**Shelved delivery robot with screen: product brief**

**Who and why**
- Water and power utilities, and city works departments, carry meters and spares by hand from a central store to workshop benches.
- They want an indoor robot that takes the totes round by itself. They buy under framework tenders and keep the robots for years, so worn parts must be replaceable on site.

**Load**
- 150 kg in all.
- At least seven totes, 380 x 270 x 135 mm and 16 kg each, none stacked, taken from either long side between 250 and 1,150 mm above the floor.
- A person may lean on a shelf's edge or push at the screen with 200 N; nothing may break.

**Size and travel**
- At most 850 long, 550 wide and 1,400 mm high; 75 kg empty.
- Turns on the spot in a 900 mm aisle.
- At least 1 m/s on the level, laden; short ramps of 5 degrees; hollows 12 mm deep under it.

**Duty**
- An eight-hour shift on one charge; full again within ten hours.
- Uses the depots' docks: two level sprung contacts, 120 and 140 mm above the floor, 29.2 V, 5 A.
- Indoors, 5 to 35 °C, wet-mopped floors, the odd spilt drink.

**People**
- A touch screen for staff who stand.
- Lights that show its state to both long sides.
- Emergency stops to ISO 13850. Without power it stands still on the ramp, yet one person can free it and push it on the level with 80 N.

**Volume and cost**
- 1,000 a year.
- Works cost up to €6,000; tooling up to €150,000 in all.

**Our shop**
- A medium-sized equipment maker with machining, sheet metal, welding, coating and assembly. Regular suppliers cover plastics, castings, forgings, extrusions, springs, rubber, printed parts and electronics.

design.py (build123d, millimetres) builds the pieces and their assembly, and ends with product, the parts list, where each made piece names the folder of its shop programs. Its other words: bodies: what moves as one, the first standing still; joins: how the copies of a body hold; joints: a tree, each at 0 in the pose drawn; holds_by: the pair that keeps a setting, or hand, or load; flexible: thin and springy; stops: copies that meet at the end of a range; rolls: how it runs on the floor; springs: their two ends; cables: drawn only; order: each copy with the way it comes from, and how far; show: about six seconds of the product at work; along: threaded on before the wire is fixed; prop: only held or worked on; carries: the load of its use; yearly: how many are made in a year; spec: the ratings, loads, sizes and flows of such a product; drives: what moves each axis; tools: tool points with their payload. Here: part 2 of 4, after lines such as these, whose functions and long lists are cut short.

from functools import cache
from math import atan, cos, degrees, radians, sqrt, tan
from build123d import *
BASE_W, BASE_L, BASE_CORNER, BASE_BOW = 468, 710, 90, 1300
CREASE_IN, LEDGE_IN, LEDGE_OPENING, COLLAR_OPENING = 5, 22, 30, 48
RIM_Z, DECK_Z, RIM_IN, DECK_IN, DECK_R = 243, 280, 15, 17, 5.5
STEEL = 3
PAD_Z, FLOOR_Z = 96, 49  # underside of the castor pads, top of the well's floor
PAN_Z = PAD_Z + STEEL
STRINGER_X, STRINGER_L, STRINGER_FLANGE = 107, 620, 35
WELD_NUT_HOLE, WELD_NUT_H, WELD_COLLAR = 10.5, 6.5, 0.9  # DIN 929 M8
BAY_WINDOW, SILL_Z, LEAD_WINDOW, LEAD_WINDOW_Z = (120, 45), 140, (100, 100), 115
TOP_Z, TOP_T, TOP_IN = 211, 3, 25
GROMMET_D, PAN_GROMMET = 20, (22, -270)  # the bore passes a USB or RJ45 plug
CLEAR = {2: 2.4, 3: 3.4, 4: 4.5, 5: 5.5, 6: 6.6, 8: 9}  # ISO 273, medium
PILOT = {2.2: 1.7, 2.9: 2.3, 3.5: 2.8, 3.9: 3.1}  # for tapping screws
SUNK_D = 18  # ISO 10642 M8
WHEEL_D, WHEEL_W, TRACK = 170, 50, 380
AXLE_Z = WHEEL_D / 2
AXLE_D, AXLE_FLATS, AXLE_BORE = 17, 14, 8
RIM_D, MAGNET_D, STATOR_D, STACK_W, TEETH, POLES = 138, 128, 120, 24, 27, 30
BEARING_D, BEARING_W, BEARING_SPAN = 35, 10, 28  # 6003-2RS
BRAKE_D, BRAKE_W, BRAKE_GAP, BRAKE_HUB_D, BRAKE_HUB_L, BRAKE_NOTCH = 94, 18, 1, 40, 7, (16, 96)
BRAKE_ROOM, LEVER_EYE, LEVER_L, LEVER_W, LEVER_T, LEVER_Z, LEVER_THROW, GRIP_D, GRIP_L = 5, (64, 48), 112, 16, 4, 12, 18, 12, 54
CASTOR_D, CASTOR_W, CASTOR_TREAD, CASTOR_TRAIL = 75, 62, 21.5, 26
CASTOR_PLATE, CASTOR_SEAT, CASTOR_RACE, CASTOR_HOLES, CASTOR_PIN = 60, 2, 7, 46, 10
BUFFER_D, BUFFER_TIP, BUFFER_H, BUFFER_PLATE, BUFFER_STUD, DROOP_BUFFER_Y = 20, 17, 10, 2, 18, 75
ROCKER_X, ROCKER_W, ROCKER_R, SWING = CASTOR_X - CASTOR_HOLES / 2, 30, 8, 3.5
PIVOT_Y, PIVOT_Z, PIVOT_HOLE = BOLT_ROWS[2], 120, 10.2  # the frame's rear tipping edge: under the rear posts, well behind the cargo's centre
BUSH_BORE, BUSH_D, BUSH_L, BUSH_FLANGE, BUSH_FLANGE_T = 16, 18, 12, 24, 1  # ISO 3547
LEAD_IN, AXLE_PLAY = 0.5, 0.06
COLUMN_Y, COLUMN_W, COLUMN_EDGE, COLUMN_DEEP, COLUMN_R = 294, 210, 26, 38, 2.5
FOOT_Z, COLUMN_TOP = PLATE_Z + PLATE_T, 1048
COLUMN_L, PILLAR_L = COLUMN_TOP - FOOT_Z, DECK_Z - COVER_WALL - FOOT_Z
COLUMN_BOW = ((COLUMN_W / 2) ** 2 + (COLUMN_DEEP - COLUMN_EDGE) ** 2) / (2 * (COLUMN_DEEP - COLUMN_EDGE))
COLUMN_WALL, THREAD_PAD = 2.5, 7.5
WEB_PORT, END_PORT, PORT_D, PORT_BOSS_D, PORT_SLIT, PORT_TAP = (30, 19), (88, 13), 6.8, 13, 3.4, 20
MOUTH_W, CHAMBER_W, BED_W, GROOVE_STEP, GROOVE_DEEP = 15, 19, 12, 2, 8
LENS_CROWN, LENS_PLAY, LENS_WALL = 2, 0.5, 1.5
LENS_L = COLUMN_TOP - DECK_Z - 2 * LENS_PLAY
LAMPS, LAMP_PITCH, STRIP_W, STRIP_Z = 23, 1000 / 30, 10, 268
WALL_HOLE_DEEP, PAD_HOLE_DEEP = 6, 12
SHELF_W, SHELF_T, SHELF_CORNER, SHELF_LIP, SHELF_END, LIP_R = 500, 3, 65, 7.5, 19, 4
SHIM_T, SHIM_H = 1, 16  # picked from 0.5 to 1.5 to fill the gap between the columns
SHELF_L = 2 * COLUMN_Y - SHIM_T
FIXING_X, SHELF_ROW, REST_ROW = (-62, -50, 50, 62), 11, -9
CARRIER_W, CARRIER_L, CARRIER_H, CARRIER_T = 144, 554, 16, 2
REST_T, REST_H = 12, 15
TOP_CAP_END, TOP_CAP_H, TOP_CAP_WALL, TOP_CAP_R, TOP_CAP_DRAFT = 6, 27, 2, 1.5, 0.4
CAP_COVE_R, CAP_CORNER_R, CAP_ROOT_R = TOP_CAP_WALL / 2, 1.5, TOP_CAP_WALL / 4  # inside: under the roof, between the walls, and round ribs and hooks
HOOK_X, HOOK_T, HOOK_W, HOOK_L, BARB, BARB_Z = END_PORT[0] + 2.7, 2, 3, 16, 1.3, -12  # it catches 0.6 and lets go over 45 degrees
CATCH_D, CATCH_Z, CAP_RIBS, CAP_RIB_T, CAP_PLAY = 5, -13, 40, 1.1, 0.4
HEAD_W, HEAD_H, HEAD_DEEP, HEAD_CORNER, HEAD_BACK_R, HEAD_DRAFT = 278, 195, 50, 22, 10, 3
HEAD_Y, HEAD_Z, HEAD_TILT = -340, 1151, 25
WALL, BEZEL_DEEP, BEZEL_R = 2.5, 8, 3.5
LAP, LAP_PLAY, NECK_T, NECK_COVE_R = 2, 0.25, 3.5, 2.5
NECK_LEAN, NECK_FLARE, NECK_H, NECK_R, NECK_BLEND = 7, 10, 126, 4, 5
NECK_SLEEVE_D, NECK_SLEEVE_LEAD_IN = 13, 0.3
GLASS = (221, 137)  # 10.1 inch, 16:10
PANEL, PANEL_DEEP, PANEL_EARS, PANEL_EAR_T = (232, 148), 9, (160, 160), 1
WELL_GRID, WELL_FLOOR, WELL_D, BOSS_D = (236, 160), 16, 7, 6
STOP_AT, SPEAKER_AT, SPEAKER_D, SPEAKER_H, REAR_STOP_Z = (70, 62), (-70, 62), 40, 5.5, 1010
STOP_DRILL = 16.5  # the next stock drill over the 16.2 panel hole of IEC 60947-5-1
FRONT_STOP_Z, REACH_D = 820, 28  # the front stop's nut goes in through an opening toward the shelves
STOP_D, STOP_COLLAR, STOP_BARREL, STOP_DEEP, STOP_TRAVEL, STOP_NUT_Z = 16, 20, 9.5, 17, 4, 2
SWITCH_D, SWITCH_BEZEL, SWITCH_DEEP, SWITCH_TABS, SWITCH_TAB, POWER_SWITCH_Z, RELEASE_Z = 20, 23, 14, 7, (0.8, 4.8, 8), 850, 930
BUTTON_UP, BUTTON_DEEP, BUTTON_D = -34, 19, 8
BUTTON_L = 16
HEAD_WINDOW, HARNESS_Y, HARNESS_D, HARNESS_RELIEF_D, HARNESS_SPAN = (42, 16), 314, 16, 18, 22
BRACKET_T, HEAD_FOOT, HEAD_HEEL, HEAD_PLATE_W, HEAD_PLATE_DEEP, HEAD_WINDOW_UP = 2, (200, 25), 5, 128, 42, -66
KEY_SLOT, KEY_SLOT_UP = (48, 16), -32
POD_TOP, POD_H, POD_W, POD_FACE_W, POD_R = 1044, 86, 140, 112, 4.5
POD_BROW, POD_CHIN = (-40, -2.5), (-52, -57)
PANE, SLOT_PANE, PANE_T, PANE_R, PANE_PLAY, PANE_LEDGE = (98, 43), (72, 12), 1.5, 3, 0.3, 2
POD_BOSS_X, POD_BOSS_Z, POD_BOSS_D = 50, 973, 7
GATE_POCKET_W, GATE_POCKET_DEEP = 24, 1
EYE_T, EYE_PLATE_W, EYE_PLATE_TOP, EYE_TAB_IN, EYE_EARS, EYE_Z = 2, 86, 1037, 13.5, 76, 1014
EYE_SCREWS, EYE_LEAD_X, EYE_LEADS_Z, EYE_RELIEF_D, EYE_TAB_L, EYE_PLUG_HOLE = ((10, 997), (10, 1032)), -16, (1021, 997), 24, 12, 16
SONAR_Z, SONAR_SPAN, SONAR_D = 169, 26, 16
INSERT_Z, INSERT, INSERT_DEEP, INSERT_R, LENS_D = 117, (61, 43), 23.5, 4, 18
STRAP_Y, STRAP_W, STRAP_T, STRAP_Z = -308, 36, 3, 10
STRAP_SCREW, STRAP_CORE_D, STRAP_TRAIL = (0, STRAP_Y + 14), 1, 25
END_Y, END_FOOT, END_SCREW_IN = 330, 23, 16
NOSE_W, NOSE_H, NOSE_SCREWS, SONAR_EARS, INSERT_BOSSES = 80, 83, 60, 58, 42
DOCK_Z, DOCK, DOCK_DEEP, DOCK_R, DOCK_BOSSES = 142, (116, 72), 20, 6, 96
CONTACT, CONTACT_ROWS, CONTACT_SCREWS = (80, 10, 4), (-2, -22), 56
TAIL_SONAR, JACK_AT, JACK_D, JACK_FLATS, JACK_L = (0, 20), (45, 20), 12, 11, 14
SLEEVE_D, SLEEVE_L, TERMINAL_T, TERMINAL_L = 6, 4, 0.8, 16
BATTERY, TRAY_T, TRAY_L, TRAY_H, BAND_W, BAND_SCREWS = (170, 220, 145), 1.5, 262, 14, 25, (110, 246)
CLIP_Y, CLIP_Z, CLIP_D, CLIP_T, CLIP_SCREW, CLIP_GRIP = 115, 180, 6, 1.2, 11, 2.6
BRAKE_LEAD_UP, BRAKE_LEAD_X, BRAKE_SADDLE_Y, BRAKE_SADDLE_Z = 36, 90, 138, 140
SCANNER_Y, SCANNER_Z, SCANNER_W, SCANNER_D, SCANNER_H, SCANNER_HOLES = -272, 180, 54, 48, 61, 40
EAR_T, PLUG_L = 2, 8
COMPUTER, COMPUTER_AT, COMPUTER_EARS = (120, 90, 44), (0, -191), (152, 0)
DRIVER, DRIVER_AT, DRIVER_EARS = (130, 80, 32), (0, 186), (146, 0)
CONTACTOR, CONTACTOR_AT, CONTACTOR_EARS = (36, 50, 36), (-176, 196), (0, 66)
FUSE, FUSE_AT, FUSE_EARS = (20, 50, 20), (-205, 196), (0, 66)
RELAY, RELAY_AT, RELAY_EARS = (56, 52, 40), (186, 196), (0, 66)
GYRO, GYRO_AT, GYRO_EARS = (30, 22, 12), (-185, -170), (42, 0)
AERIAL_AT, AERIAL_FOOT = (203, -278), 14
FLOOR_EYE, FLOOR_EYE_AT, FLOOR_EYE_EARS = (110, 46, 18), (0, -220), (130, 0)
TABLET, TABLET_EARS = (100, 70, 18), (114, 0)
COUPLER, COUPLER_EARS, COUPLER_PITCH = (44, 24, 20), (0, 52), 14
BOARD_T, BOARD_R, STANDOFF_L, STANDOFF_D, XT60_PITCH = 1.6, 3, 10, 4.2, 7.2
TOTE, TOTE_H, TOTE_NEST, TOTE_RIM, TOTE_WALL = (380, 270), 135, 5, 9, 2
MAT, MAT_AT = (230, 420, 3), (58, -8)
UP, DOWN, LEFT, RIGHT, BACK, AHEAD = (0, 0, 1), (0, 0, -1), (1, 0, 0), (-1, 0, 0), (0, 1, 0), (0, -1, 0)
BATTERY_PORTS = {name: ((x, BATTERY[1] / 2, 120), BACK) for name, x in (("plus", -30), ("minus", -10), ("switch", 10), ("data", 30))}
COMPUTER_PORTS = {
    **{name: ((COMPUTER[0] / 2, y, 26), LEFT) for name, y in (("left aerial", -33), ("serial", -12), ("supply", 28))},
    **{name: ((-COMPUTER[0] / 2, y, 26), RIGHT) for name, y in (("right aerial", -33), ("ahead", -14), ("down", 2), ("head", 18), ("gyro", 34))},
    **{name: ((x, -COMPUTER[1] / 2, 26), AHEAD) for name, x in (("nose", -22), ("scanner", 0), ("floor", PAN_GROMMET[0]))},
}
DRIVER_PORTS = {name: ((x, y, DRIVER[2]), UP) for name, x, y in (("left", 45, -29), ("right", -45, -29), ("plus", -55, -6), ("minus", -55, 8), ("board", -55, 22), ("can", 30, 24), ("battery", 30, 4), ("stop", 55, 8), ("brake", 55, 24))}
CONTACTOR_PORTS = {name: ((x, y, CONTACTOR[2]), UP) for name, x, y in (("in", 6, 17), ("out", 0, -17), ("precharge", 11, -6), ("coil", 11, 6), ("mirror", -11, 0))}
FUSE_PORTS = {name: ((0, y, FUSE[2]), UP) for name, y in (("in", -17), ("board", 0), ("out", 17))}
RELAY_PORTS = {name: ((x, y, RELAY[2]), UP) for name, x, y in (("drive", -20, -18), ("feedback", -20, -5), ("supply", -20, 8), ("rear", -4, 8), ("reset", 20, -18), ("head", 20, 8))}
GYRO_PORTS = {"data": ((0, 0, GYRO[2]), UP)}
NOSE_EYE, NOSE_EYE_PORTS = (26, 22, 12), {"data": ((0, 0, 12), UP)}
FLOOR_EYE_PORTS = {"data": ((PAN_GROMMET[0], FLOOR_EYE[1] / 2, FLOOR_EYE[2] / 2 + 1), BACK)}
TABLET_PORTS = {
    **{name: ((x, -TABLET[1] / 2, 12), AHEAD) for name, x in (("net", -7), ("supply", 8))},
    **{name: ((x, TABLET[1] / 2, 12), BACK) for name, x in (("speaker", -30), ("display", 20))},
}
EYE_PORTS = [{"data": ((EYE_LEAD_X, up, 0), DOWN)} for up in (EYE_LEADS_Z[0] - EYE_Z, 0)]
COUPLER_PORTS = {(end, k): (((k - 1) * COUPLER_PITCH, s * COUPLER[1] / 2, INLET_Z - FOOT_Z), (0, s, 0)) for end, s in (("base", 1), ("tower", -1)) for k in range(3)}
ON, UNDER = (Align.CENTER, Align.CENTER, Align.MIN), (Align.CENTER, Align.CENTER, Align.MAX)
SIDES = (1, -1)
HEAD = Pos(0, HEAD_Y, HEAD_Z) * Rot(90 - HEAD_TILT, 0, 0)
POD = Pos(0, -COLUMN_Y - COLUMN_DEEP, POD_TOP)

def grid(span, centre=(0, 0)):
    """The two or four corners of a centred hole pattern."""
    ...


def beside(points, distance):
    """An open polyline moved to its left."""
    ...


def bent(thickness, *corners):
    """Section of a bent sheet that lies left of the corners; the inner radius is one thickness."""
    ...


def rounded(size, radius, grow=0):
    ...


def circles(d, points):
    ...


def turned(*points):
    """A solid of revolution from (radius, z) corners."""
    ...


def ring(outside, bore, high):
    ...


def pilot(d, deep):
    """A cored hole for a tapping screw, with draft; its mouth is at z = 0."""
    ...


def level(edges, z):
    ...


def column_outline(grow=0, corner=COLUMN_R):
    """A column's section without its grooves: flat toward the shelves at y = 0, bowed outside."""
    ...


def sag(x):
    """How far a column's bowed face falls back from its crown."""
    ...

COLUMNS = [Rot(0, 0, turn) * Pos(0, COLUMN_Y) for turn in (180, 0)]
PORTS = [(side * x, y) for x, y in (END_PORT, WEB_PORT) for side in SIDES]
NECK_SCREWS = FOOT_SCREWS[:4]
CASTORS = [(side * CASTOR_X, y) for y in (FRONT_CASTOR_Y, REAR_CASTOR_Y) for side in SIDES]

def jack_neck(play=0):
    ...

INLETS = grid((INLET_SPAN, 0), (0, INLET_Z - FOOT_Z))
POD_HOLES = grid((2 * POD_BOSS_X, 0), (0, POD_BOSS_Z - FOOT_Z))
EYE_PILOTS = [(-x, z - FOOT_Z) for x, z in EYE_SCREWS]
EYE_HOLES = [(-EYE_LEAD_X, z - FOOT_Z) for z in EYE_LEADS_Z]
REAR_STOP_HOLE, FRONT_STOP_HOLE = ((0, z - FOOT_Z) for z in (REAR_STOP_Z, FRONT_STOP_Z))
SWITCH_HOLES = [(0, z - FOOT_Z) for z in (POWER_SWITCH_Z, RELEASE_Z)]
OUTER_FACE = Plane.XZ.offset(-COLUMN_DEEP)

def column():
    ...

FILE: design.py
def make_front_column():
    with BuildPart() as bar:
        add(column())
        extrude(Pos(0, 0, COLUMN_L) * circles(8, PORTS), -PORT_TAP, mode=Mode.SUBTRACT)  # M8 for the head
        extrude(OUTER_FACE * circles(CLEAR[4], POD_HOLES), COLUMN_DEEP, mode=Mode.SUBTRACT)
        extrude(OUTER_FACE * circles(PILOT[2.9], EYE_PILOTS), WALL_HOLE_DEEP, mode=Mode.SUBTRACT)
        extrude(OUTER_FACE * circles(GROMMET_D, EYE_HOLES), WALL_HOLE_DEEP, mode=Mode.SUBTRACT)
        extrude(OUTER_FACE * circles(STOP_DRILL, [FRONT_STOP_HOLE]), WALL_HOLE_DEEP, mode=Mode.SUBTRACT)
        extrude(Plane.XZ * circles(REACH_D, [FRONT_STOP_HOLE]), -WALL_HOLE_DEEP, mode=Mode.SUBTRACT)
    return bar.part


def make_rear_column():
    with BuildPart() as bar:
        add(column())
        extrude(OUTER_FACE * circles(STOP_DRILL, [REAR_STOP_HOLE]), WALL_HOLE_DEEP, mode=Mode.SUBTRACT)
        extrude(OUTER_FACE * circles(SWITCH_D, SWITCH_HOLES), WALL_HOLE_DEEP, mode=Mode.SUBTRACT)
        for s in SIDES:  # catches for the cap, behind the lamp strips
            extrude(Plane.YZ.offset(s * END_PORT[0]) * circles(CATCH_D, [(END_PORT[1], COLUMN_L + CATCH_Z)]), s * PAD_HOLE_DEEP, mode=Mode.SUBTRACT)
    return bar.part


def lens_section():
    """x = 0 is the column's edge."""
    half, back = MOUTH_W / 2 - LENS_PLAY, -2 * GROOVE_STEP
    with BuildSketch() as section:
        with Locations((back, 0)):
            Rectangle(GROOVE_STEP - LENS_PLAY, CHAMBER_W - 2 * LENS_PLAY, align=(Align.MIN, Align.CENTER))
        for wall, mode in ((0, Mode.ADD), (LENS_WALL, Mode.SUBTRACT)):
            with BuildLine():
                Polyline((-wall / 2, wall - half), (back, wall - half), (back, half - wall), (-wall / 2, half - wall))
                ThreePointArc((-wall / 2, half - wall), (LENS_CROWN - wall, 0), (-wall / 2, wall - half))
            make_face(mode=mode)
    return section.sketch


def make_lamp_lens():
    with BuildPart() as lens:
        extrude(lens_section(), LENS_L, dir=UP)
    return lens.part


def cap_body(wall=0):
    rise = TOP_CAP_H - TOP_CAP_END
    arch = ((COLUMN_W / 2) ** 2 + rise**2) / (2 * rise)
    corner = CAP_CORNER_R + wall if wall else COLUMN_R
    with BuildPart() as body:
        loft([column_outline(-wall, corner), Pos(0, 0, TOP_CAP_H + 1) * column_outline(-wall - TOP_CAP_DRAFT, corner)], ruled=True)
        with Locations((0, 0, TOP_CAP_H - arch)):
            Cylinder(arch - wall, 4 * COLUMN_DEEP, rotation=(90, 0, 0), mode=Mode.INTERSECT)
        fillet(body.faces().sort_by(Axis.Z)[-1].edges(), CAP_COVE_R if wall else TOP_CAP_R)
    return body.part


def make_column_cap():
    inner, tip, tongue = HOOK_X - HOOK_T, HOOK_X + BARB, COLUMN_DEEP - sag(CAP_RIBS / 2) - 2 * (COLUMN_WALL + CAP_PLAY)
    with BuildPart() as cap:
        add(cap_body())
        add(cap_body(TOP_CAP_WALL), mode=Mode.SUBTRACT)
        with BuildPart():  # two hooks in the column's screw ports, two ribs between its walls
            with BuildSketch():
                with Locations((inner, END_PORT[1])):
                    Rectangle(HOOK_T + BARB + 0.3, HOOK_W, align=(Align.MIN, Align.CENTER))
                with Locations((CAP_RIBS / 2, COLUMN_DEEP / 2)):
                    Rectangle(CAP_RIB_T, COLUMN_DEEP)
            extrude(amount=TOP_CAP_H, taper=-0.6)
            add(cap_body(TOP_CAP_WALL / 4), mode=Mode.INTERSECT)
            with BuildSketch():
                with Locations((inner, END_PORT[1])):
                    Rectangle(HOOK_T, HOOK_W, align=(Align.MIN, Align.CENTER))
            extrude(amount=-HOOK_L, taper=0.6)
            with BuildSketch(Plane.XZ.offset(-END_PORT[1])):
                Polygon((tip - 1.6, -HOOK_L), (tip, BARB_Z - 0.3), (tip, BARB_Z + 0.3), (tip - 1.6, BARB_Z + 1.9), align=None)
            extrude(amount=0.4 * HOOK_W, both=True)
            with Locations((CAP_RIBS / 2, COLUMN_WALL + CAP_PLAY + tongue / 2)):
                Box(CAP_RIB_T, tongue, 2.5, align=UNDER)
            mirror(about=Plane.YZ)
        inside = Compound(cap_body(TOP_CAP_WALL).faces().sort_by(Axis.Z)[1:])
        roots = [e for e in cap.edges(Select.NEW) if (e @ 0.5).Z > CAP_ROOT_R and inside.distance_to(e @ 0.5) < 0.01]
        fillet(roots, CAP_ROOT_R)
    return cap.part


def make_shelf():
    flat, half = (SHELF_W - 4 * SHELF_T, SHELF_L - 4 * SHELF_T), SHELF_L / 2
    end, side = flat[0] / 2 - SHELF_CORNER, flat[1] / 2 - SHELF_CORNER
    with BuildPart() as shelf:
        extrude(Plane.YZ * bent(SHELF_T, (-half, SHELF_END), (-half, -SHELF_T), (half, -SHELF_T), (half, SHELF_END)), end, both=True)
        with BuildSketch(Plane.XZ):
            Polygon((COLUMN_W / 2, SHELF_END), (end, SHELF_LIP), (end, SHELF_END), align=None)
            mirror(about=Plane.YZ)
            add(circles(CLEAR[5], [(x, SHELF_ROW) for x in FIXING_X]))
        extrude(amount=half, both=True, mode=Mode.SUBTRACT)
        extrude(Plane.XZ * bent(SHELF_T, (-SHELF_W / 2, SHELF_LIP), (-SHELF_W / 2, -SHELF_T), (SHELF_W / 2, -SHELF_T), (SHELF_W / 2, SHELF_LIP)), side, both=True)
        extrude(rounded(flat, SHELF_CORNER), -SHELF_T)
        fillet([e for e in level(shelf.edges(), SHELF_LIP) if e.length < 2 * SHELF_T], LIP_R)
    return shelf.part


def make_shelf_carrier():  # welded under the shelf, it closes a box that doesn't twist
    half = CARRIER_W / 2
    with BuildPart() as carrier:
        extrude(Plane.XZ * bent(CARRIER_T, (-half, 0), (-half, -CARRIER_H), (half, -CARRIER_H), (half, 0)), CARRIER_L / 2, both=True)
    return carrier.part


def make_shelf_rest():
    with BuildPart() as rest:
        Box(CARRIER_W, REST_T, REST_H, align=(Align.CENTER, Align.MAX, Align.MAX))
        extrude(Plane.XZ * circles(CLEAR[5], [(x, REST_ROW + SHELF_T) for x in FIXING_X]), REST_T, mode=Mode.SUBTRACT)
    return rest.part


def make_shelf_shim():
    with BuildPart() as shim:
        extrude(rounded((CARRIER_W, SHIM_H), 2), SHIM_T)
        extrude(circles(CLEAR[5], [(x, 0) for x in FIXING_X]), SHIM_T, mode=Mode.SUBTRACT)
    return shim.part


# ======== Head: its frame lies in the middle of the face, z toward the viewer, y up the screen


def neck(wall):
    """The wedge between the column's top and the back of the head, in the robot's frame."""
    chin = HEAD * Pos(0, -HEAD_H / 2 + 0.5 + wall, -BEZEL_DEEP) * Rot(HEAD_DRAFT - 90, 0, 0)
    floor, back, half = COLUMN_TOP + NECK_T * wall / WALL, -COLUMN_Y - wall, COLUMN_W / 2 - wall
    lean, flare = tan(radians(NECK_LEAN)), tan(radians(NECK_FLARE))
    with BuildPart() as wedge:
        with BuildSketch(Plane.YZ):
            Polygon((back - 70, floor), (back + wall * lean, floor), (back + NECK_H * lean, COLUMN_TOP + NECK_H), (back - 10, COLUMN_TOP + NECK_H), align=None)
        extrude(amount=HEAD_W, both=True)
        with BuildSketch(Plane.XZ):
            Polygon((-half - wall * flare, floor), (half + wall * flare, floor), (half + NECK_H * flare, COLUMN_TOP + NECK_H), (-half - NECK_H * flare, COLUMN_TOP + NECK_H), align=None)
        extrude(amount=BASE_L, mode=Mode.INTERSECT)
        fillet(wedge.faces().sort_by(Axis.Y)[-1].edges().sort_by(SortBy.LENGTH)[:2], NECK_R)
        if wall:
            fillet(wedge.faces().sort_by(Axis.Z)[0].edges().sort_by(Axis.Y)[1:], NECK_COVE_R)
        split(bisect_by=Plane(chin), keep=Keep.TOP)
    return wedge.part


@cache
def head_body(wall=0):
    with BuildPart() as body:
        extrude(Plane.XY.offset(-BEZEL_DEEP).reverse() * rounded((HEAD_W, HEAD_H), HEAD_CORNER, -wall), HEAD_DEEP - BEZEL_DEEP - wall, taper=HEAD_DRAFT)
        fillet(body.edges().group_by(Axis.Z)[0], HEAD_BACK_R - wall)
        add(HEAD.inverse() * neck(wall))
        if not wall:
            fillet(body.edges(Select.NEW).sort_by(Axis.Y)[1:], NECK_BLEND)
    return body.part


HARNESS_HOLES = grid((HARNESS_SPAN, 0), (0, -HARNESS_Y))
NECK_HOLES = ((NECK_SLEEVE_D, NECK_SCREWS), (HARNESS_RELIEF_D, HARNESS_HOLES))
NECK_FLOOR = HEAD.inverse() * Pos(0, 0, COLUMN_TOP)
BUTTON = Pos((BUTTON_DEEP - BEZEL_DEEP) * tan(radians(HEAD_DRAFT)) - HEAD_W / 2, BUTTON_UP, -BUTTON_DEEP) * Rot(0, -90 - HEAD_DRAFT, 0)


def head_moulding():
    draft = (HEAD_DEEP - WELL_FLOOR) * tan(radians(1))
    with BuildPart() as shell:
        add(head_body())
        add(head_body(WALL), mode=Mode.SUBTRACT)
        extrude(Pos(0, 0, -BEZEL_DEEP) * rounded((HEAD_W, HEAD_H), HEAD_CORNER, -WALL / 2), -LAP - LAP_PLAY, mode=Mode.SUBTRACT)
        with BuildPart():  # screw wells
            with Locations(*[(x, y, -WELL_FLOOR) for x, y in grid(WELL_GRID)]):
                Cone(WELL_D / 2 + 1.6 + draft, WELL_D / 2 + 1.6, HEAD_DEEP - WELL_FLOOR, align=UNDER)
            add(head_body(WALL / 2), mode=Mode.INTERSECT)
        with Locations(*[(x, y, -WELL_FLOOR - WALL) for x, y in grid(WELL_GRID)]):
            Cone(WELL_D / 2 + draft, WELL_D / 2, HEAD_DEEP - WELL_FLOOR, align=UNDER, mode=Mode.SUBTRACT)
            Cylinder(CLEAR[3] / 2, WALL, align=ON, mode=Mode.SUBTRACT)
        with Locations((*SPEAKER_AT, WALL - HEAD_DEEP)):
            add(ring(SPEAKER_D + 3.4, SPEAKER_D + 0.4, 2))
        with BuildSketch(Plane.XY.offset(-HEAD_DEEP)):  # sound slots
            with Locations(SPEAKER_AT):
                with GridLocations(0, 5, 1, 5):
                    SlotOverall(24, 2)
        extrude(amount=WALL, mode=Mode.SUBTRACT)
    return shell.part


def make_head_shell():
    with BuildPart() as shell:
        add(head_moulding())
        for d, points in NECK_HOLES:
            extrude(NECK_FLOOR * circles(d, points), NECK_T, mode=Mode.SUBTRACT)
        extrude(Pos(0, 0, -HEAD_DEEP) * circles(STOP_DRILL, [STOP_AT]), WALL, mode=Mode.SUBTRACT)
        with Locations(BUTTON):
            Cylinder(BUTTON_D / 2 + 0.1, 4 * WALL, mode=Mode.SUBTRACT)
    return shell.part


def bezel_body(wall=0):
    with BuildPart() as body:
        extrude(Pos(0, 0, -BEZEL_DEEP) * rounded((HEAD_W, HEAD_H), HEAD_CORNER, -wall), BEZEL_DEEP - wall, taper=1)
        fillet(body.edges().group_by(Axis.Z)[-1], BEZEL_R - wall)
    return body.part


def make_head_bezel():
    seam = Pos(0, 0, -BEZEL_DEEP)
    with BuildPart() as bezel:
        add(bezel_body())
        extrude(seam * rounded((HEAD_W, HEAD_H), HEAD_CORNER, -WALL / 2 - LAP_PLAY), -LAP)
        extrude(seam * rounded((HEAD_W, HEAD_H), HEAD_CORNER, -WALL), -LAP, mode=Mode.SUBTRACT)
        add(bezel_body(WALL), mode=Mode.SUBTRACT)
        extrude(rounded(GLASS, 1, PANE_PLAY), -WALL, mode=Mode.SUBTRACT)
        for span, deep, d in ((WELL_GRID, WELL_FLOOR, 2.9), (PANEL_EARS, PANEL_DEEP - PANEL_EAR_T, 2.2)):
            with Locations(*[(x, y, -deep) for x, y in grid(span)]):
                Cone(d, d + 0.2, deep - WALL, align=ON)
                add(pilot(d, deep - 1.8), mode=Mode.SUBTRACT)
    return bezel.part


def make_head_bracket():
    heel = (NECK_FLOOR * Pos(0, -COLUMN_Y - HEAD_HEEL, NECK_T)).position
    knee = heel.Y + (HEAD_PLATE_DEEP + heel.Z) * tan(radians(HEAD_TILT))
    foot = NECK_FLOOR * Pos(0, 0, NECK_T)
    with BuildPart() as bracket:
        extrude(Plane.YZ * bent(STEEL, (12, -HEAD_PLATE_DEEP), (knee, -HEAD_PLATE_DEEP), (heel.Y, heel.Z)), HEAD_PLATE_W / 2, both=True)
        extrude(foot * Pos(0, -COLUMN_Y - HEAD_HEEL - HEAD_FOOT[1] / 2) * rounded(HEAD_FOOT, 3), STEEL)
        for d, points in ((CLEAR[8], NECK_SCREWS), (HARNESS_D, HARNESS_HOLES)):
            extrude(foot * circles(d, points), STEEL, mode=Mode.SUBTRACT)
        with BuildSketch(Plane.XY.offset(-HEAD_PLATE_DEEP)):
            add(circles(3, grid(TABLET_EARS)))  # M3
            with Locations((0, HEAD_WINDOW_UP)):
                SlotOverall(*HEAD_WINDOW)
            with Locations(*grid((2 * WEB_PORT[0], 0), (0, KEY_SLOT_UP))):  # the inner neck screws and their key pass here
                SlotOverall(*KEY_SLOT, rotation=90)
        extrude(amount=-STEEL, mode=Mode.SUBTRACT)
    return bracket.part


# ======== Pod: its frame lies on the column's crown, level with the pod's top

POD_PROFILE = ((0, 0), POD_BROW, POD_CHIN, (0, -POD_H))


def pod_face(a, b):
    """The middle of the pod's face from corner a to corner b, z outward."""
    return Plane((0, (a[0] + b[0]) / 2, (a[1] + b[1]) / 2), x_dir=LEFT, z_dir=(0, b[1] - a[1], a[0] - b[0])).location


POD_FRONT, POD_UNDER = pod_face(*POD_PROFILE[1:3]), pod_face(*POD_PROFILE[2:])


def column_crown():
    """All that lies behind the column's bowed face."""
    with BuildPart() as crown:
        with Locations((0, COLUMN_BOW, 0)):
            Cylinder(COLUMN_BOW, 6 * POD_H)
    return crown.part


def gate_pocket():  # in the pod's upper rim, under the head; it keeps the gate's vestige off the column
    with BuildPart() as pocket:
        with BuildSketch():
            Trapezoid(GATE_POCKET_W, 2 * GATE_POCKET_DEEP, 45, rotation=180)
        extrude(amount=POD_H / 2, both=True)
    return pocket.part


@cache
def pod_body(wall=0):
    slope = (POD_W - POD_FACE_W) / 2 / POD_CHIN[0]
    side = beside(POD_PROFILE, wall)
    side[0], side[-1] = side[0] + (side[0] - side[1]) * 0.3, side[-1] + (side[-1] - side[-2]) * 0.3
    top = [(s * (POD_W / 2 - wall * sqrt(1 + slope**2) - slope * y), y) for s, y in ((1, 30), (-1, 30), (-1, -60), (1, -60))]
    with BuildPart() as body:
        with BuildSketch(Plane.YZ):
            Polygon(*side, align=None)
        extrude(amount=POD_W, both=True)
        with BuildSketch():
            Polygon(*top, align=None)
        extrude(amount=2 * POD_H, both=True, mode=Mode.INTERSECT)
        fillet([e for e in body.edges() if e.center().Y < 0], POD_R - wall)
    return body.part


def pod_moulding():
    bosses = [Plane.XZ.offset(-4) * Pos(s * POD_BOSS_X, POD_BOSS_Z - POD_TOP) for s in SIDES]
    seat = POD_FRONT * Pos(0, 0, -PANE_T)
    with BuildPart() as pod:
        add(pod_body())
        add(pod_body(WALL), mode=Mode.SUBTRACT)
        with BuildPart():
            with Locations(*bosses):
                Cone(POD_BOSS_D / 2, POD_BOSS_D / 2 + 0.5, 45, align=ON)
            add(pod_body(WALL / 2), mode=Mode.INTERSECT)
        with Locations(*bosses):
            add(pilot(3.5, 25), mode=Mode.SUBTRACT)
        add(column_crown(), mode=Mode.SUBTRACT)
        add(gate_pocket(), mode=Mode.SUBTRACT)
        extrude(seat * rounded(PANE, PANE_R, PANE_PLAY), 2 * PANE_T, dir=AHEAD, mode=Mode.SUBTRACT)
        extrude(seat * rounded(PANE, PANE_R, -PANE_LEDGE), WALL, dir=BACK, mode=Mode.SUBTRACT)
    return pod.part


def slot_steps():
    """The seat of the lower window and the opening behind it, each with its depth."""
    return (rounded(SLOT_PANE, PANE_R, PANE_PLAY), PANE_T), (rounded([side - 2 * PANE_LEDGE for side in SLOT_PANE], PANE_R), WALL + 0.5)


def make_pod():
    with BuildPart() as pod:
        add(pod_moulding())
        for outline, deep in slot_steps():
            extrude(POD_UNDER * outline, -deep, mode=Mode.SUBTRACT)
    return pod.part


def pane(size):
    with BuildPart() as sheet:
        extrude(rounded(size, PANE_R), -PANE_T)
    return sheet.part


def make_pod_window():
    return pane(PANE)


def make_slot_window():
    return pane(SLOT_PANE)


EYE_TAB = POD_UNDER * Pos(0, 0, -EYE_TAB_IN)


def make_camera_bracket():
    tip, root = (EYE_TAB * Pos(0, EYE_TAB_L)).position, EYE_TAB.position
    knee = tip.Z + (root.Z - tip.Z) * tip.Y / (tip.Y - root.Y)
    with BuildPart() as bracket:
        extrude(Plane.YZ * bent(EYE_T, (tip.Y, tip.Z), (0, knee), (0, EYE_PLATE_TOP - POD_TOP)), EYE_PLATE_W / 2, both=True)
        plate = Plane.XZ * Pos(0, -POD_TOP)
        for d, points in ((CLEAR[3], EYE_SCREWS), (2, grid((EYE_EARS, 0), (0, EYE_Z)))):
            extrude(plate * circles(d, points), EYE_T, mode=Mode.SUBTRACT)
        with BuildSketch(plate):  # round the column's two grommets
            with Locations((EYE_LEAD_X, sum(EYE_LEADS_Z) / 2)):
                SlotCenterToCenter(EYE_LEADS_Z[0] - EYE_LEADS_Z[1], EYE_RELIEF_D, rotation=90)
        extrude(amount=EYE_T, mode=Mode.SUBTRACT)
        for d, points in ((2, grid((EYE_EARS, 0))), (EYE_PLUG_HOLE, [(EYE_LEAD_X, 0)])):
            extrude(EYE_TAB * circles(d, points), -EYE_T, mode=Mode.SUBTRACT)
    return bracket.part


# ======== Bought: hub motor, its axis along z, +z outward, +y up

CLAMP_OFFSET = ROCKER_X - TRACK / 2
BEARING_END = BEARING_SPAN / 2 + BEARING_W
BRAKE_BACK = -WHEEL_W / 2 - BRAKE_GAP - BRAKE_W


def make_motor_stator():  # hollow axle, carrier, wound teeth and encoder board
    with BuildPart() as stator:
        with Locations((0, 0, BEARING_END)):
            Cylinder(AXLE_D / 2, BEARING_END - CLAMP_OFFSET + ROCKER_W / 2, align=UNDER)
        chamfer(stator.edges().sort_by(Axis.Z)[0], LEAD_IN)
        with Locations(*[(x, y, CLAMP_OFFSET) for x, y in grid((0, AXLE_FLATS + AXLE_D))]):
            Box(AXLE_D, AXLE_D, ROCKER_W, mode=Mode.SUBTRACT)
        Cylinder(AXLE_D / 2 + 2, BEARING_SPAN)
        Cylinder(STATOR_D / 3, 4)
        with BuildSketch():
            with PolarLocations(0.42 * STATOR_D, TEETH):
                Rectangle(0.2 * STATOR_D, 8)
            Circle(STATOR_D / 2, mode=Mode.INTERSECT)
            Circle(0.35 * STATOR_D)
            Circle(0.3 * STATOR_D, mode=Mode.SUBTRACT)
        extrude(amount=STACK_W / 2, both=True)
        with Locations((0, 0, BEARING_SPAN / 2 - 2)):
            Cylinder(STATOR_D / 4, BOARD_T, align=UNDER)
        with Locations((0, 0, -4)):
            Cylinder(AXLE_BORE / 2, WHEEL_D, align=UNDER, mode=Mode.SUBTRACT)
    return stator.part


def make_motor_rotor():
    half, seat = WHEEL_W / 2, BEARING_D / 2
    with BuildPart() as rotor:
        add(turned((0, half - 0.5), (seat - 2, half - 0.5), (seat - 2, BEARING_END), (seat, BEARING_END), (seat, BEARING_SPAN / 2), (seat + 5, BEARING_SPAN / 2), (seat + 7, half - 6),
                   (MAGNET_D / 2, half - 6), (MAGNET_D / 2, 5 - half), (RIM_D / 2, 5 - half), (RIM_D / 2, half - 1), (MAGNET_D / 2, half - 1), (MAGNET_D / 2 - 3, half - 2.5),
                   (seat + 9, half - 2.5), (seat + 3, half + 1.5), (0, half + 1.5)))
        with PolarLocations(MAGNET_D / 2 - 1, POLES):  # magnets
            Box(5, 11, STACK_W)
    return rotor.part


def make_motor_cover():  # its hub drives the brake's disc by splines, which aren't drawn
    half, seat, hub = WHEEL_W / 2, BEARING_D / 2, BRAKE_HUB_D / 2
    return turned((seat - 2, -half - BRAKE_HUB_L), (hub, -half - BRAKE_HUB_L), (hub, 1.5 - half), (RIM_D / 2, 1.5 - half), (RIM_D / 2, 5 - half), (seat + 7, 5 - half),
                  (seat + 5, -BEARING_SPAN / 2), (seat, -BEARING_SPAN / 2), (seat, -BEARING_END), (seat - 2, -BEARING_END))


def lever_outline(play=0, throws=(0,)):
    with BuildSketch() as outline:
        Circle(LEVER_EYE[0] / 2 + play)
        for throw in throws:
            with PolarLocations(LEVER_L / 2, 1, -throw):
                SlotCenterToCenter(LEVER_L, LEVER_W)
        Circle(LEVER_EYE[1] / 2 - play, mode=Mode.SUBTRACT)
    return outline.sketch

def make_motor_brake():  # keyed to the axle: springs clamp its disc, and its magnet or its hand lever lifts them off
    play = 0.1
    with BuildPart() as brake:
        Cylinder(BRAKE_D / 2, BRAKE_W, align=ON)
        chamfer(brake.edges().filter_by(GeomType.CIRCLE), 1)
        with Locations((0, 0, BRAKE_W)):
            CounterBoreHole(AXLE_D / 2, BRAKE_HUB_D / 2 + 0.5, BRAKE_HUB_L)
        extrude(Pos(0, 0, LEVER_Z - play) * lever_outline(play, (0, LEVER_THROW)), LEVER_T + 2 * play, mode=Mode.SUBTRACT)
        with Locations(facing((0, BRAKE_LEAD_UP, 0), DOWN)):
            add(plug())
    return brake.part


def make_brake_lever():  # its grip lies just behind the skirt's edge; pulled down, its cam ring lifts the brake and rests in a detent
    with BuildPart() as lever:
        extrude(lever_outline(), LEVER_T)
        extrude(circles(GRIP_D, [(LEVER_L, 0)]), GRIP_L)
        fillet(lever.edges().sort_by(Axis.Z)[-1], GRIP_D / 4)
    return lever.part


def make_bearing_inner():
    return ring(22.8, AXLE_D, BEARING_W)


def make_bearing_outer():
    return ring(BEARING_D, 22.9, BEARING_W)


def make_tyre():
    with BuildPart() as tyre:
        Cylinder(WHEEL_D / 2, WHEEL_W)
        fillet(tyre.edges().filter_by(GeomType.CIRCLE), 11)
        Hole(RIM_D / 2)
        with Locations((0, 0, -6), (0, 0, 6)):
            Torus(WHEEL_D / 2, 1.5, mode=Mode.SUBTRACT)
    return tyre.part


# ======== Bought: twin-wheel castor, trailing toward +x

CASTOR_AXLE = Location((CASTOR_TRAIL, 0, CASTOR_D / 2 - PAD_Z), (90, 0, 0))
CASTOR_PIN_L = CASTOR_SEAT + CASTOR_RACE + 0.45 * CASTOR_D


def make_castor_mount():
    with BuildPart() as mount:
        extrude(rounded((CASTOR_PLATE, CASTOR_PLATE), 4), -CASTOR_SEAT)
        with GridLocations(CASTOR_HOLES, CASTOR_HOLES, 2, 2):
            Hole(3)
        Cylinder(0.36 * CASTOR_PLATE, CASTOR_SEAT + CASTOR_RACE, align=UNDER)  # ball race
        Cylinder(CASTOR_PIN / 2, CASTOR_PIN_L, align=UNDER)
    return mount.part


def make_castor_hood():
    gap = CASTOR_W - 2 * CASTOR_TREAD
    with BuildPart() as hood:
        with BuildSketch(Plane(CASTOR_AXLE)):
            Circle(CASTOR_D / 2 + 3)
            Rectangle(3 * CASTOR_D, 3 * CASTOR_D, rotation=35, align=(Align.CENTER, Align.MAX), mode=Mode.SUBTRACT)
        extrude(amount=CASTOR_W / 2 - 0.5, both=True)
        fillet(hood.edges().filter_by(GeomType.CIRCLE), 1.5)
        with Locations((0, 0, -CASTOR_SEAT - CASTOR_RACE - 0.2)):
            Cylinder(gap / 2 + 1.5, CASTOR_D / 2, align=UNDER)
        with Locations(CASTOR_AXLE):
            Cylinder(0.3 * CASTOR_D, gap)
            with Locations(*[(0, 0, s * (CASTOR_W + gap) / 4) for s in SIDES]):
                Cylinder(CASTOR_D / 2 + 1, CASTOR_TREAD, mode=Mode.SUBTRACT)
            Cylinder(3, CASTOR_W - 8)  # axle
        Cylinder(CASTOR_PIN / 2 + 0.1, CASTOR_PIN_L + 0.2, align=UNDER, mode=Mode.SUBTRACT)
    return hood.part


def make_castor_wheel(side):
    with BuildPart() as wheel:
        with Locations(CASTOR_AXLE * Rot(90 + 90 * side, 0, 0) * Pos(0, 0, CASTOR_W / 2)):
            Cylinder(CASTOR_D / 2, CASTOR_TREAD - 0.3, align=UNDER)
            fillet(wheel.edges().filter_by(GeomType.CIRCLE), 2.5)
            Cylinder(0.36 * CASTOR_D, 3, mode=Mode.SUBTRACT)
            Cylinder(0.12 * CASTOR_D, 3, align=UNDER)
        with Locations(CASTOR_AXLE):
            Cylinder(3.1, CASTOR_W - 7.8, mode=Mode.SUBTRACT)
    return wheel.part


# ======== Bought: electrics


def facing(point, way):
    return Plane(point, z_dir=way).location


@cache
def plug():
    """A keyed plug in its socket."""
    with BuildPart() as body:
        Box(10, 10, PLUG_L / 2, align=ON)
        Cylinder(4.2, PLUG_L, align=ON)
        with Locations((5, 0)):
            Box(2, 3, PLUG_L / 2, align=ON)
    return body.part


def cased(size, ears, ports, screw=3, fins=0, ear=EAR_T):
    """A unit in a case with a flange, its plugs and its cooling fins."""
    with BuildPart() as unit:
        extrude(rounded(size, 3), size[2])
        chamfer(unit.edges().group_by(Axis.Z)[-1], 1)
        extrude(rounded([span + 10 if span else min(side - 8, 30) for span, side in zip(ears, size)], 3), ear)
        extrude(circles(CLEAR[screw], grid(ears)), ear, mode=Mode.SUBTRACT)
        if fins:
            with Locations((0, 0, size[2])):
                with GridLocations(6, 0, fins, 1):
                    Box(3.5, size[1], size[2] / 3, mode=Mode.SUBTRACT)
        with Locations(*[facing(*port) for port in ports.values()]):
            add(plug())
    return unit.part


def make_battery():
    with BuildPart() as pack:
        Box(*BATTERY, align=ON)
        fillet(pack.edges(), 4)
        with Locations((0, 0, BATTERY[2])):  # carrying strap
            Box(25, 140, 16)
            Box(25, 110, 6, align=ON, mode=Mode.SUBTRACT)
        with Locations(*[facing(*port) for port in BATTERY_PORTS.values()]):
            add(plug())
    return pack.part


def make_computer():
    return cased(COMPUTER, COMPUTER_EARS, COMPUTER_PORTS, fins=18)


def make_servo_driver():
    return cased(DRIVER, DRIVER_EARS, DRIVER_PORTS, fins=7)


def make_contactor():
    return cased(CONTACTOR, CONTACTOR_EARS, CONTACTOR_PORTS)


def make_fuse_holder():
    return cased(FUSE, FUSE_EARS, FUSE_PORTS)


def make_safety_relay():
    return cased(RELAY, RELAY_EARS, RELAY_PORTS)


def make_inertial_unit():
    return cased(GYRO, GYRO_EARS, GYRO_PORTS)


def make_interface_computer():
    return cased(TABLET, TABLET_EARS, TABLET_PORTS)


def make_coupler():
    return cased(COUPLER, COUPLER_EARS, COUPLER_PORTS)


def make_scanner():
    with BuildPart() as scanner:
        extrude(rounded((SCANNER_W, SCANNER_W), 6), TOP_Z - SCANNER_Z - 3)
        Cylinder(SCANNER_D / 2, SCANNER_H, align=ON)
        fillet(scanner.edges().sort_by(Axis.Z)[-1], 3)
        extrude(circles(3, grid((SCANNER_HOLES, SCANNER_HOLES))), 6, mode=Mode.SUBTRACT)  # M3
        add(plug(), rotation=(180, 0, 0))
    return scanner.part


def camera(size, ears, lenses, ports, screw=2, ear=EAR_T):
    with BuildPart() as unit:
        add(cased(size, ears, ports, screw, ear=ear))
        with Locations((0, 0, size[2])):
            with GridLocations(20, 0, lenses, 1):
                Hole(3.5, 1)
    return unit.part


def make_forward_camera():
    return camera((64, 24, 34), (EYE_EARS, 0), 3, EYE_PORTS[0])


def make_downward_camera():
    return camera((64, 16, 10), (EYE_EARS, 0), 3, EYE_PORTS[1])


def make_floor_camera():
    return camera(FLOOR_EYE, FLOOR_EYE_EARS, 3, FLOOR_EYE_PORTS, screw=3, ear=STEEL)


def make_nose_camera():
    with BuildPart() as unit:
        add(cased(NOSE_EYE, (INSERT_BOSSES, 0), NOSE_EYE_PORTS))
        Cylinder(LENS_D / 2 - 0.3, BRACKET_T + INSERT_DEEP, align=UNDER)
        with Locations((0, 0, -BRACKET_T - INSERT_DEEP)):
            Cone(LENS_D / 2 - 2, 3, 1.5, align=ON, mode=Mode.SUBTRACT)
    return unit.part


def make_ultrasonic_sensor():
    reach = BASE_L / 2 - CREASE_IN - END_Y
    with BuildPart() as unit:
        add(cased((46, 20, 8), (SONAR_EARS, 0), {"data": ((0, 0, 0), DOWN)}, screw=2))
        extrude(circles(SONAR_D, grid((SONAR_SPAN, 0))), reach)
        extrude(Pos(0, 0, reach) * circles(SONAR_D - 4, grid((SONAR_SPAN, 0))), -1, mode=Mode.SUBTRACT)
    return unit.part


def make_antenna():
    with BuildPart() as antenna:
        Cone(5, 4, 76, align=ON)
        fillet(antenna.edges().sort_by(Axis.Z)[-1], 3)
        extrude(hexagon(AERIAL_FOOT), AERIAL_FOOT)
        Cylinder(2, 9, align=UNDER)  # M4
    return antenna.part


def make_antistatic_strap():  # the rubber clears a sill; its stranded core runs on and trails on the floor
    with BuildPart() as strap:
        extrude(Plane.YZ * bent(STRAP_T, (24, 0), (0, 0), (0, STRAP_Z - PAD_Z)), STRAP_W / 2, both=True)
        extrude(circles(CLEAR[4], [(0, STRAP_SCREW[1] - STRAP_Y)]), -STRAP_T, mode=Mode.SUBTRACT)
    return strap.part


def make_display():
    with BuildPart() as display:
        extrude(rounded(GLASS, 1), -WALL)
        extrude(Pos(0, 0, -WALL) * rounded(PANEL, 4), WALL - PANEL_DEEP)
        with BuildSketch(Plane.XY.offset(-PANEL_DEEP)):
            with GridLocations(PANEL_EARS[0], 0, 2, 1):
                SlotCenterToCenter(PANEL_EARS[1], 9, rotation=90)
            add(circles(CLEAR[2], grid(PANEL_EARS)), mode=Mode.SUBTRACT)
        extrude(amount=PANEL_EAR_T)
    return display.part


def make_lamp_strip():
    with BuildPart() as strip:
        Box(0.6, STRIP_W, COLUMN_TOP - STRIP_Z - 2, align=(Align.MIN, Align.CENTER, Align.MIN))
        with Locations(*[(0, 0, DECK_Z - STRIP_Z + (k + 0.5) * LAMP_PITCH) for k in range(LAMPS)]):
            Box(2.2, 5, 5, align=(Align.MIN, Align.CENTER, Align.CENTER))
    return strip.part


def make_speaker():
    r = SPEAKER_D / 2
    return turned((0, 1), (6, 2.2), (r - 2.6, 0.5), (r - 2.6, 0), (r, 0), (r, 1.2), (r - 3, 1.2), (r - 3.4, 3.5), (8.5, 3.5), (8.5, SPEAKER_H), (0, SPEAKER_H))


def make_stop_body():
    with BuildPart() as body:
        Cylinder(STOP_COLLAR / 2, 5, align=ON)
        fillet(body.edges().group_by(Axis.Z)[-1], 1.2)
        Cylinder(STOP_D / 2, STOP_BARREL, align=UNDER)
        Cylinder(6.7, 5, align=ON, mode=Mode.SUBTRACT)
    return body.part


def make_stop_head():
    with BuildPart() as head:
        with Locations((0, 0, 13)):
            Cylinder(15, 14, align=ON)
        fillet(head.edges().group_by(Axis.Z)[-1], 7)
        fillet(head.edges().group_by(Axis.Z)[0], 1.5)
        with Locations((0, 0, STOP_TRAVEL)):
            Cylinder(6.6, 14, align=ON)
    return head.part


def make_stop_nut():
    with BuildPart() as nut:
        with Locations((0, 0, -STOP_NUT_Z)):
            Cylinder(STOP_COLLAR / 2, 4, align=UNDER)
        with PolarLocations(STOP_COLLAR / 2, 12):
            Hole(1)
        Hole(STOP_D / 2)
    return nut.part


def make_stop_contacts():  # potted with their lead, they pass through the panel's hole and the nut
    with BuildPart() as contacts:
        with Locations((0, 0, -STOP_BARREL)):
            Cylinder(STOP_D / 2 - 1, STOP_DEEP - STOP_BARREL, align=UNDER)
        chamfer(contacts.edges().sort_by(Axis.Z)[0], 1)
    return contacts.part


def make_start_button():
    r = BUTTON_D / 2
    return turned((0, -BUTTON_L), (r - 1, -BUTTON_L), (r - 1, -9), (r, -9), (r, 0), (r + 1.5, 0), (r + 0.8, 1.2), (r - 1, 1.2), (r - 1.2, 2), (0, 2))


def make_rocker_switch():
    r = SWITCH_D / 2 - 0.15
    with BuildPart() as switch:
        with BuildSketch(Plane.YZ):  # rocker
            Polygon((-8.5, 2), (8.5, 2), (8.5, 2.4), (0, 2.4), (-8.5, 5), align=None)
        extrude(amount=r, both=True)
        Cylinder(8.3, SWITCH_DEEP, mode=Mode.INTERSECT)
        add(turned((0, -SWITCH_DEEP), (r, -SWITCH_DEEP), (r, 0), (SWITCH_BEZEL / 2, 0), (SWITCH_BEZEL / 2, 1), (SWITCH_BEZEL / 2 - 1, 2), (0, 2)))
        with BuildSketch(Plane.YZ):  # snap wedges
            Polygon((r - 0.5, -COLUMN_WALL - 0.1), (r - 0.5, -10), (r - 0.3, -10), (r + 0.6, -COLUMN_WALL - 0.1), align=None)
            mirror(about=Plane.YZ)
        extrude(amount=2, both=True)
        with Locations(*[(x, y, -SWITCH_DEEP) for x, y in grid((SWITCH_TABS, 0))]):
            Box(*SWITCH_TAB, align=UNDER)
    return switch.part


def make_charging_socket():
    with BuildPart() as jack:
        extrude(jack_neck(), -JACK_L)
        Cylinder(JACK_D / 2 + 1, 2, align=ON)
        chamfer(jack.edges().sort_by(Axis.Z)[-1], 0.5)
        with Locations((0, 0, -8)):
            add(ring(6.3, 2.5, 10), mode=Mode.SUBTRACT)
    return jack.part


# ======== Bought: fasteners and small parts


def hexagon(flats):
    with BuildSketch() as outline:
        RegularPolygon(flats / 2, 6, major_radius=False)
    return outline.sketch


def screw(d, length, head, key, top):
    """A shank under a turned head with a hexagon socket."""
    with BuildPart() as bolt:
        add(turned((0, -length), (0.4 * d, -length), (d / 2, 0.1 * d - length), *head, (0, top)))
        extrude(Pos(0, 0, top) * hexagon(key), -0.4 * d, mode=Mode.SUBTRACT)
    return bolt.part


@cache
def make_cap_screw(d, length):  # ISO 4762
    head, key = {2: (3.8, 1.5), 5: (8.5, 4), 8: (13, 6)}[d]
    return screw(d, length, [(d / 2, 0), (head / 2, 0), (head / 2, 0.9 * d), (head / 2 - 0.1 * d, d)], key, d)


@cache
def make_button_screw(d, length):  # ISO 7380
    head, key = {3: (5.7, 2), 4: (7.6, 2.5), 5: (9.5, 3), 6: (10.5, 4), 8: (14, 5), 10: (17.5, 6)}[d]
    with BuildPart() as bolt:
        add(screw(d, length, [(d / 2, 0), (head / 2, 0), (head / 2, 0.55 * d)], key, 0.55 * d))
        fillet(bolt.edges().filter_by(GeomType.CIRCLE).sort_by(Axis.Z)[-1], 0.45 * d)
    return bolt.part


@cache
def make_sunk_screw(d, length):  # ISO 10642
    return screw(d, length, [(d / 2, (d - SUNK_D) / 2), (SUNK_D / 2 - 0.1, -0.1), (SUNK_D / 2 - 0.1, 0)], 5, 0)


@cache
def make_tapping_screw(d, length):
    with BuildPart() as bolt:
        add(turned((0, -length), (0.1 * d, -length), (d / 2, 0.8 * d - length), (d / 2, 0), (0.95 * d, 0), (0.95 * d, 0.48 * d), (0.62 * d, 0.83 * d), (0, 0.83 * d)))
        with Locations(Pos(0, 0, 0.83 * d), Pos(0, 0, 0.83 * d) * Rot(0, 0, 90)):
            Box(d, 0.22 * d, 0.9 * d, mode=Mode.SUBTRACT)
    return bolt.part


@cache
def make_nut(d, flats, high, collar=0):
    with BuildPart() as nut:
        extrude(hexagon(flats), high)
        if collar:
            Cylinder(0.47 * flats, high + collar, align=ON)
        Hole(d / 2)
    return nut.part


def make_weld_nut():
    with BuildPart() as nut:
        add(make_nut(8, 14, WELD_NUT_H - WELD_COLLAR))
        with Locations((0, 0, -WELD_COLLAR)):  # centring collar
            add(ring(WELD_NUT_HOLE - 0.1, 8, WELD_COLLAR))
    return nut.part


def make_bush():
    with BuildPart() as bush:
        Cylinder(BUSH_D / 2, BUSH_L, align=ON)
        chamfer(bush.edges().sort_by(Axis.Z)[-1], 0.4)
        Cylinder(BUSH_FLANGE / 2, BUSH_FLANGE_T, align=ON)
        Hole(BUSH_BORE / 2)
    return bush.part


def make_buffer_stud():
    with BuildPart() as stud:
        Cylinder(3, BUFFER_STUD, align=UNDER)  # M6
        chamfer(stud.edges().sort_by(Axis.Z)[0], 0.6)
        Cylinder(BUFFER_D / 2 - 1, BUFFER_PLATE, align=ON)
    return stud.part


def make_buffer():
    with BuildPart() as buffer:
        Cone(BUFFER_D / 2, BUFFER_TIP / 2, BUFFER_H, align=ON)
        fillet(buffer.edges().sort_by(Axis.Z)[-1], 1.5)
        add(make_buffer_stud(), mode=Mode.SUBTRACT)
    return buffer.part


def make_grommet(hole, panel, slit=0):  # a snap bushing; a slit one goes round a lead that has its plugs
    r, bore = hole / 2 - 0.1, hole - 2.5
    with BuildPart() as grommet:
        add(turned((bore / 2, 1.5), (r + 1.6, 1.5), (r + 1.6, 0), (r, 0), (r, -8.5), (r - 0.5, -9), (bore / 2, -9)))
        fillet(grommet.edges().group_by(Axis.Z)[-1], 0.7)
        with BuildSketch(Plane.XZ):  # two locking fingers
            Polygon((r - 0.5, -panel - 0.1), (r - 0.5, -8), (r - 0.1, -8), (r + 0.5, -panel - 0.1), align=None)
            mirror(about=Plane.YZ)
        extrude(amount=1.5, both=True)
        with BuildSketch(Plane.YZ):
            Rectangle(4.4, 7.5, align=(Align.CENTER, Align.MAX))
            with Locations((0, -0.7)):
                Rectangle(3, 7.5, align=(Align.CENTER, Align.MAX), mode=Mode.SUBTRACT)
        extrude(amount=hole, both=True, mode=Mode.SUBTRACT)
        if slit:
            Box(slit, hole, 2 * hole, align=(Align.CENTER, Align.MIN, Align.CENTER), mode=Mode.SUBTRACT)
    return grommet.part


def make_hole_plug():  # it shuts the opening behind the front stop
    r = REACH_D / 2 - 0.1
    with BuildPart() as bung:
        add(turned((0, 1.2), (r + 1.6, 1.2), (r + 1.6, 0), (r, 0), (r, -4.5), (r - 1.2, -4.5), (r - 1.2, 0), (0, 0)))
        with BuildSketch(Plane.XZ):  # two locking fingers
            Polygon((r - 0.5, -COLUMN_WALL - 0.1), (r - 0.5, -4.4), (r - 0.1, -4.4), (r + 0.5, -COLUMN_WALL - 0.1), align=None)
            mirror(about=Plane.YZ)
        extrude(amount=1.5, both=True)
    return bung.part


def make_lead_clip():
    r = CLIP_D / 2 + CLIP_T
    with BuildPart() as clip:
        with BuildSketch(Plane.XZ):
            Rectangle(CLIP_SCREW + 5, CLIP_GRIP, align=Align.MIN)
            with Locations((0, r)):
                Circle(r)
                Circle(CLIP_D / 2, mode=Mode.SUBTRACT)
            with Locations((0, CLIP_T)):
                Rectangle(CLIP_SCREW + 5, CLIP_GRIP - 2 * CLIP_T, align=Align.MIN, mode=Mode.SUBTRACT)
        extrude(amount=5, both=True)
        fillet(clip.edges().filter_by(Axis.Z).group_by(Axis.X)[-1], 4)
        with Locations((CLIP_SCREW, 0)):
            Hole(2.2)
    return clip.part


def make_wire_saddle():
    with BuildPart() as saddle:
        with BuildSketch(Plane.XZ):
            with Locations((0, 12)):
                RectangleRounded(19, 23, 3)
                RectangleRounded(16, 20, 1.5, mode=Mode.SUBTRACT)
        extrude(amount=2, both=True)
        extrude(rounded((20, 20), 2), 2)
    return saddle.part


def make_edge_trim():
    with BuildPart() as trim:
        with BuildSketch(Plane.XZ):
            with Locations((0, -2.5)):
                RectangleRounded(STEEL + 3, 8, 1.2)
            Rectangle(STEEL, 8, align=(Align.CENTER, Align.MAX), mode=Mode.SUBTRACT)
        extrude(amount=BAY_WINDOW[0] / 2 - 11, both=True)
    return trim.part


def make_terminal_sleeve():
    return ring(SLEEVE_D, 3.2, SLEEVE_L)


def make_neck_sleeve():  # it bears the neck screw's clamp load in place of the shell's floor
    with BuildPart() as sleeve:
        add(ring(NECK_SLEEVE_D, CLEAR[8], NECK_T))
        chamfer(sleeve.faces().sort_by(Axis.Z)[-1].outer_wire().edges(), NECK_SLEEVE_LEAD_IN)
    return sleeve.part


def make_ring_terminal():
    with BuildPart() as terminal:
        with BuildSketch():
            Circle(3.3)
            Rectangle(5.3, 3.4, align=(Align.MIN, Align.CENTER))
            Circle(1.6, mode=Mode.SUBTRACT)
        extrude(amount=TERMINAL_T)
        for d, start, mode in ((4, 4.7, Mode.ADD), (4.9, 5.5, Mode.ADD), (2.4, 5.5, Mode.SUBTRACT)):  # barrel, sleeve and bore
            extrude(Plane.YZ.offset(start) * circles(d, [(0, 2)]), TERMINAL_L - start, mode=mode)
    return terminal.part


def make_standoff():
    return ring(STANDOFF_D, 3, STANDOFF_L)


def make_pillar():
    with BuildPart() as pillar:
        Cylinder(3.25, PILLAR_L, align=ON)
        chamfer(pillar.edges().filter_by(GeomType.CIRCLE), 0.44)
        extrude(Rot(0, 0, 30) * hexagon(5.5), PILLAR_L, mode=Mode.INTERSECT)
        add(turned((0, -6), (1.2, -6), (1.5, -5.7), (1.5, -0.75), (1.2, -0.75), (1.2, 0), (0, 0)))  # M3
        with Locations((0, 0, PILLAR_L)):
            Hole(1.5, 6)
    return pillar.part


# ======== Cargo


def make_tote():
    with BuildPart() as tote:
        extrude(rounded(TOTE, 22, -TOTE_RIM - TOTE_WALL - 1), TOTE_NEST)
        extrude(Pos(0, 0, TOTE_NEST) * rounded(TOTE, 22, -TOTE_RIM), TOTE_H - TOTE_NEST)
        for z, high, inset in ((TOTE_NEST, 3, 3), (TOTE_H - 18, 2, 1), (TOTE_H - 4, 4, 0)):  # stacking flange, belt and rim
            extrude(Pos(0, 0, z) * rounded(TOTE, 22, -inset), high)
        with Locations((0, 0, TOTE_NEST)):  # corner ribs
            for back in (50, 90):
                with GridLocations(TOTE[0] - back, 0, 2, 1):
                    Box(TOTE_WALL, TOTE[1] - 8, TOTE_H - TOTE_NEST, align=ON)
                with GridLocations(0, TOTE[1] - back, 1, 2):
                    Box(TOTE[0] - 8, TOTE_WALL, TOTE_H - TOTE_NEST, align=ON)
        with Locations((0, 0, TOTE_H - 18)):  # grips
            Box(TOTE[0] - 4, 120, 18, align=UNDER)
            Box(TOTE[0] - 8, 116, 18, align=UNDER, mode=Mode.SUBTRACT)
            Box(TOTE[0] - 2 * TOTE_RIM, 116, 18, align=UNDER)
        extrude(Pos(0, 0, TOTE_NEST + TOTE_WALL) * rounded(TOTE, 22, -TOTE_RIM - TOTE_WALL), TOTE_H, mode=Mode.SUBTRACT)
        extrude(Pos(0, 0, TOTE_WALL) * rounded(TOTE, 22, -TOTE_RIM - 2 * TOTE_WALL - 1), TOTE_H, mode=Mode.SUBTRACT)
    return tote.part


def make_mat():
    with BuildPart() as mat:
        extrude(rounded(MAT, 4), MAT[2])
    return mat.part


# ======== Places

WHEELS = [Plane((s * TRACK / 2, 0, AXLE_Z), x_dir=(0, s, 0), z_dir=(s, 0, 0)).location for s in SIDES]
ROCKERS = [Pos(s * ROCKER_X, 0, 0) for s in SIDES]
PIVOTS = [facing((s * ROCKER_X, PIVOT_Y, PIVOT_Z), (s, 0, 0)) for s in SIDES]
SWIVELS = [Pos(x, y, PAD_Z) * Rot(0, 0, 90) for x, y in CASTORS]
GROOVES = [place * Pos(0, COLUMN_EDGE / 2) * Rot(0, 0, turn) * Pos(COLUMN_W / 2, 0) for place in COLUMNS for turn in (0, 180)]
NOSE, TAIL = (Rot(0, 0, turn) * Pos(0, -END_Y, PAN_Z) for turn in (0, 180))
INSERT_PLACE, SONAR_PLACE, DOCK_PLACE = (end * Pos(0, 0, z - PAN_Z) * Rot(90, 0, 0) for end, z in ((NOSE, INSERT_Z), (NOSE, SONAR_Z), (TAIL, DOCK_Z)))
FLIP = Rot(180, 0, 0)
NOSE_EYE_PLACE = INSERT_PLACE * FLIP * Pos(0, 0, BRACKET_T)
FLOOR_EYE_PLACE = Pos(*FLOOR_EYE_AT, PAD_Z) * FLIP
TAIL_SONAR_PLACE, JACK_PLACE = DOCK_PLACE * Pos(*TAIL_SONAR), DOCK_PLACE * Pos(*JACK_AT, DOCK_DEEP)
SWITCH_PLACE, RELEASE_PLACE = (Pos(0, COLUMN_Y + COLUMN_DEEP, z) * Rot(-90, 0, 0) for z in (POWER_SWITCH_Z, RELEASE_Z))
BATTERY_PLACE, SCANNER_PLACE = Pos(0, 0, FLOOR_Z + TRAY_T), Pos(0, SCANNER_Y, SCANNER_Z)
TABLET_PLACE, SPEAKER_PLACE = HEAD * Pos(0, 0, -HEAD_PLATE_DEEP), HEAD * Pos(*SPEAKER_AT, WALL - HEAD_DEEP)
EYES = [POD * Pos(0, -EYE_T, EYE_Z - POD_TOP) * Rot(90, 0, 0), POD * EYE_TAB]
STOPS = [HEAD * Pos(*STOP_AT, -HEAD_DEEP) * FLIP, Pos(0, COLUMN_Y + COLUMN_DEEP, REAR_STOP_Z) * Rot(-90, 0, 0), Pos(0, -COLUMN_Y - COLUMN_DEEP, FRONT_STOP_Z) * Rot(90, 0, 0)]
MODULES = ((SONAR_PLACE, (SONAR_EARS, 0)), *((p, (EYE_EARS, 0)) for p in EYES), (TAIL_SONAR_PLACE, (SONAR_EARS, 0)))
STOP_PANELS = (WALL, *[COLUMN_WALL + sag(STOP_COLLAR / 2)] * 2)
EYE_GROMMETS = [POD * Pos(EYE_LEAD_X, sag(abs(EYE_LEAD_X) - EYE_RELIEF_D / 2), z - POD_TOP) * Rot(90, 0, 90) for z in EYE_LEADS_Z]
INLET_GROMMETS = [Pos(0, 0, FOOT_Z) * place * facing((x, 0, z), AHEAD) for place in COLUMNS for x, z in INLETS]
TERMINALS = [DOCK_PLACE * Pos(0, up, DOCK_DEEP - SLEEVE_L) * FLIP for up in CONTACT_ROWS]
CLIPS = [Plane((s * STRINGER_X, CLIP_Y, CLIP_Z), x_dir=UP, z_dir=(-s, 0, 0)).location for s in SIDES]
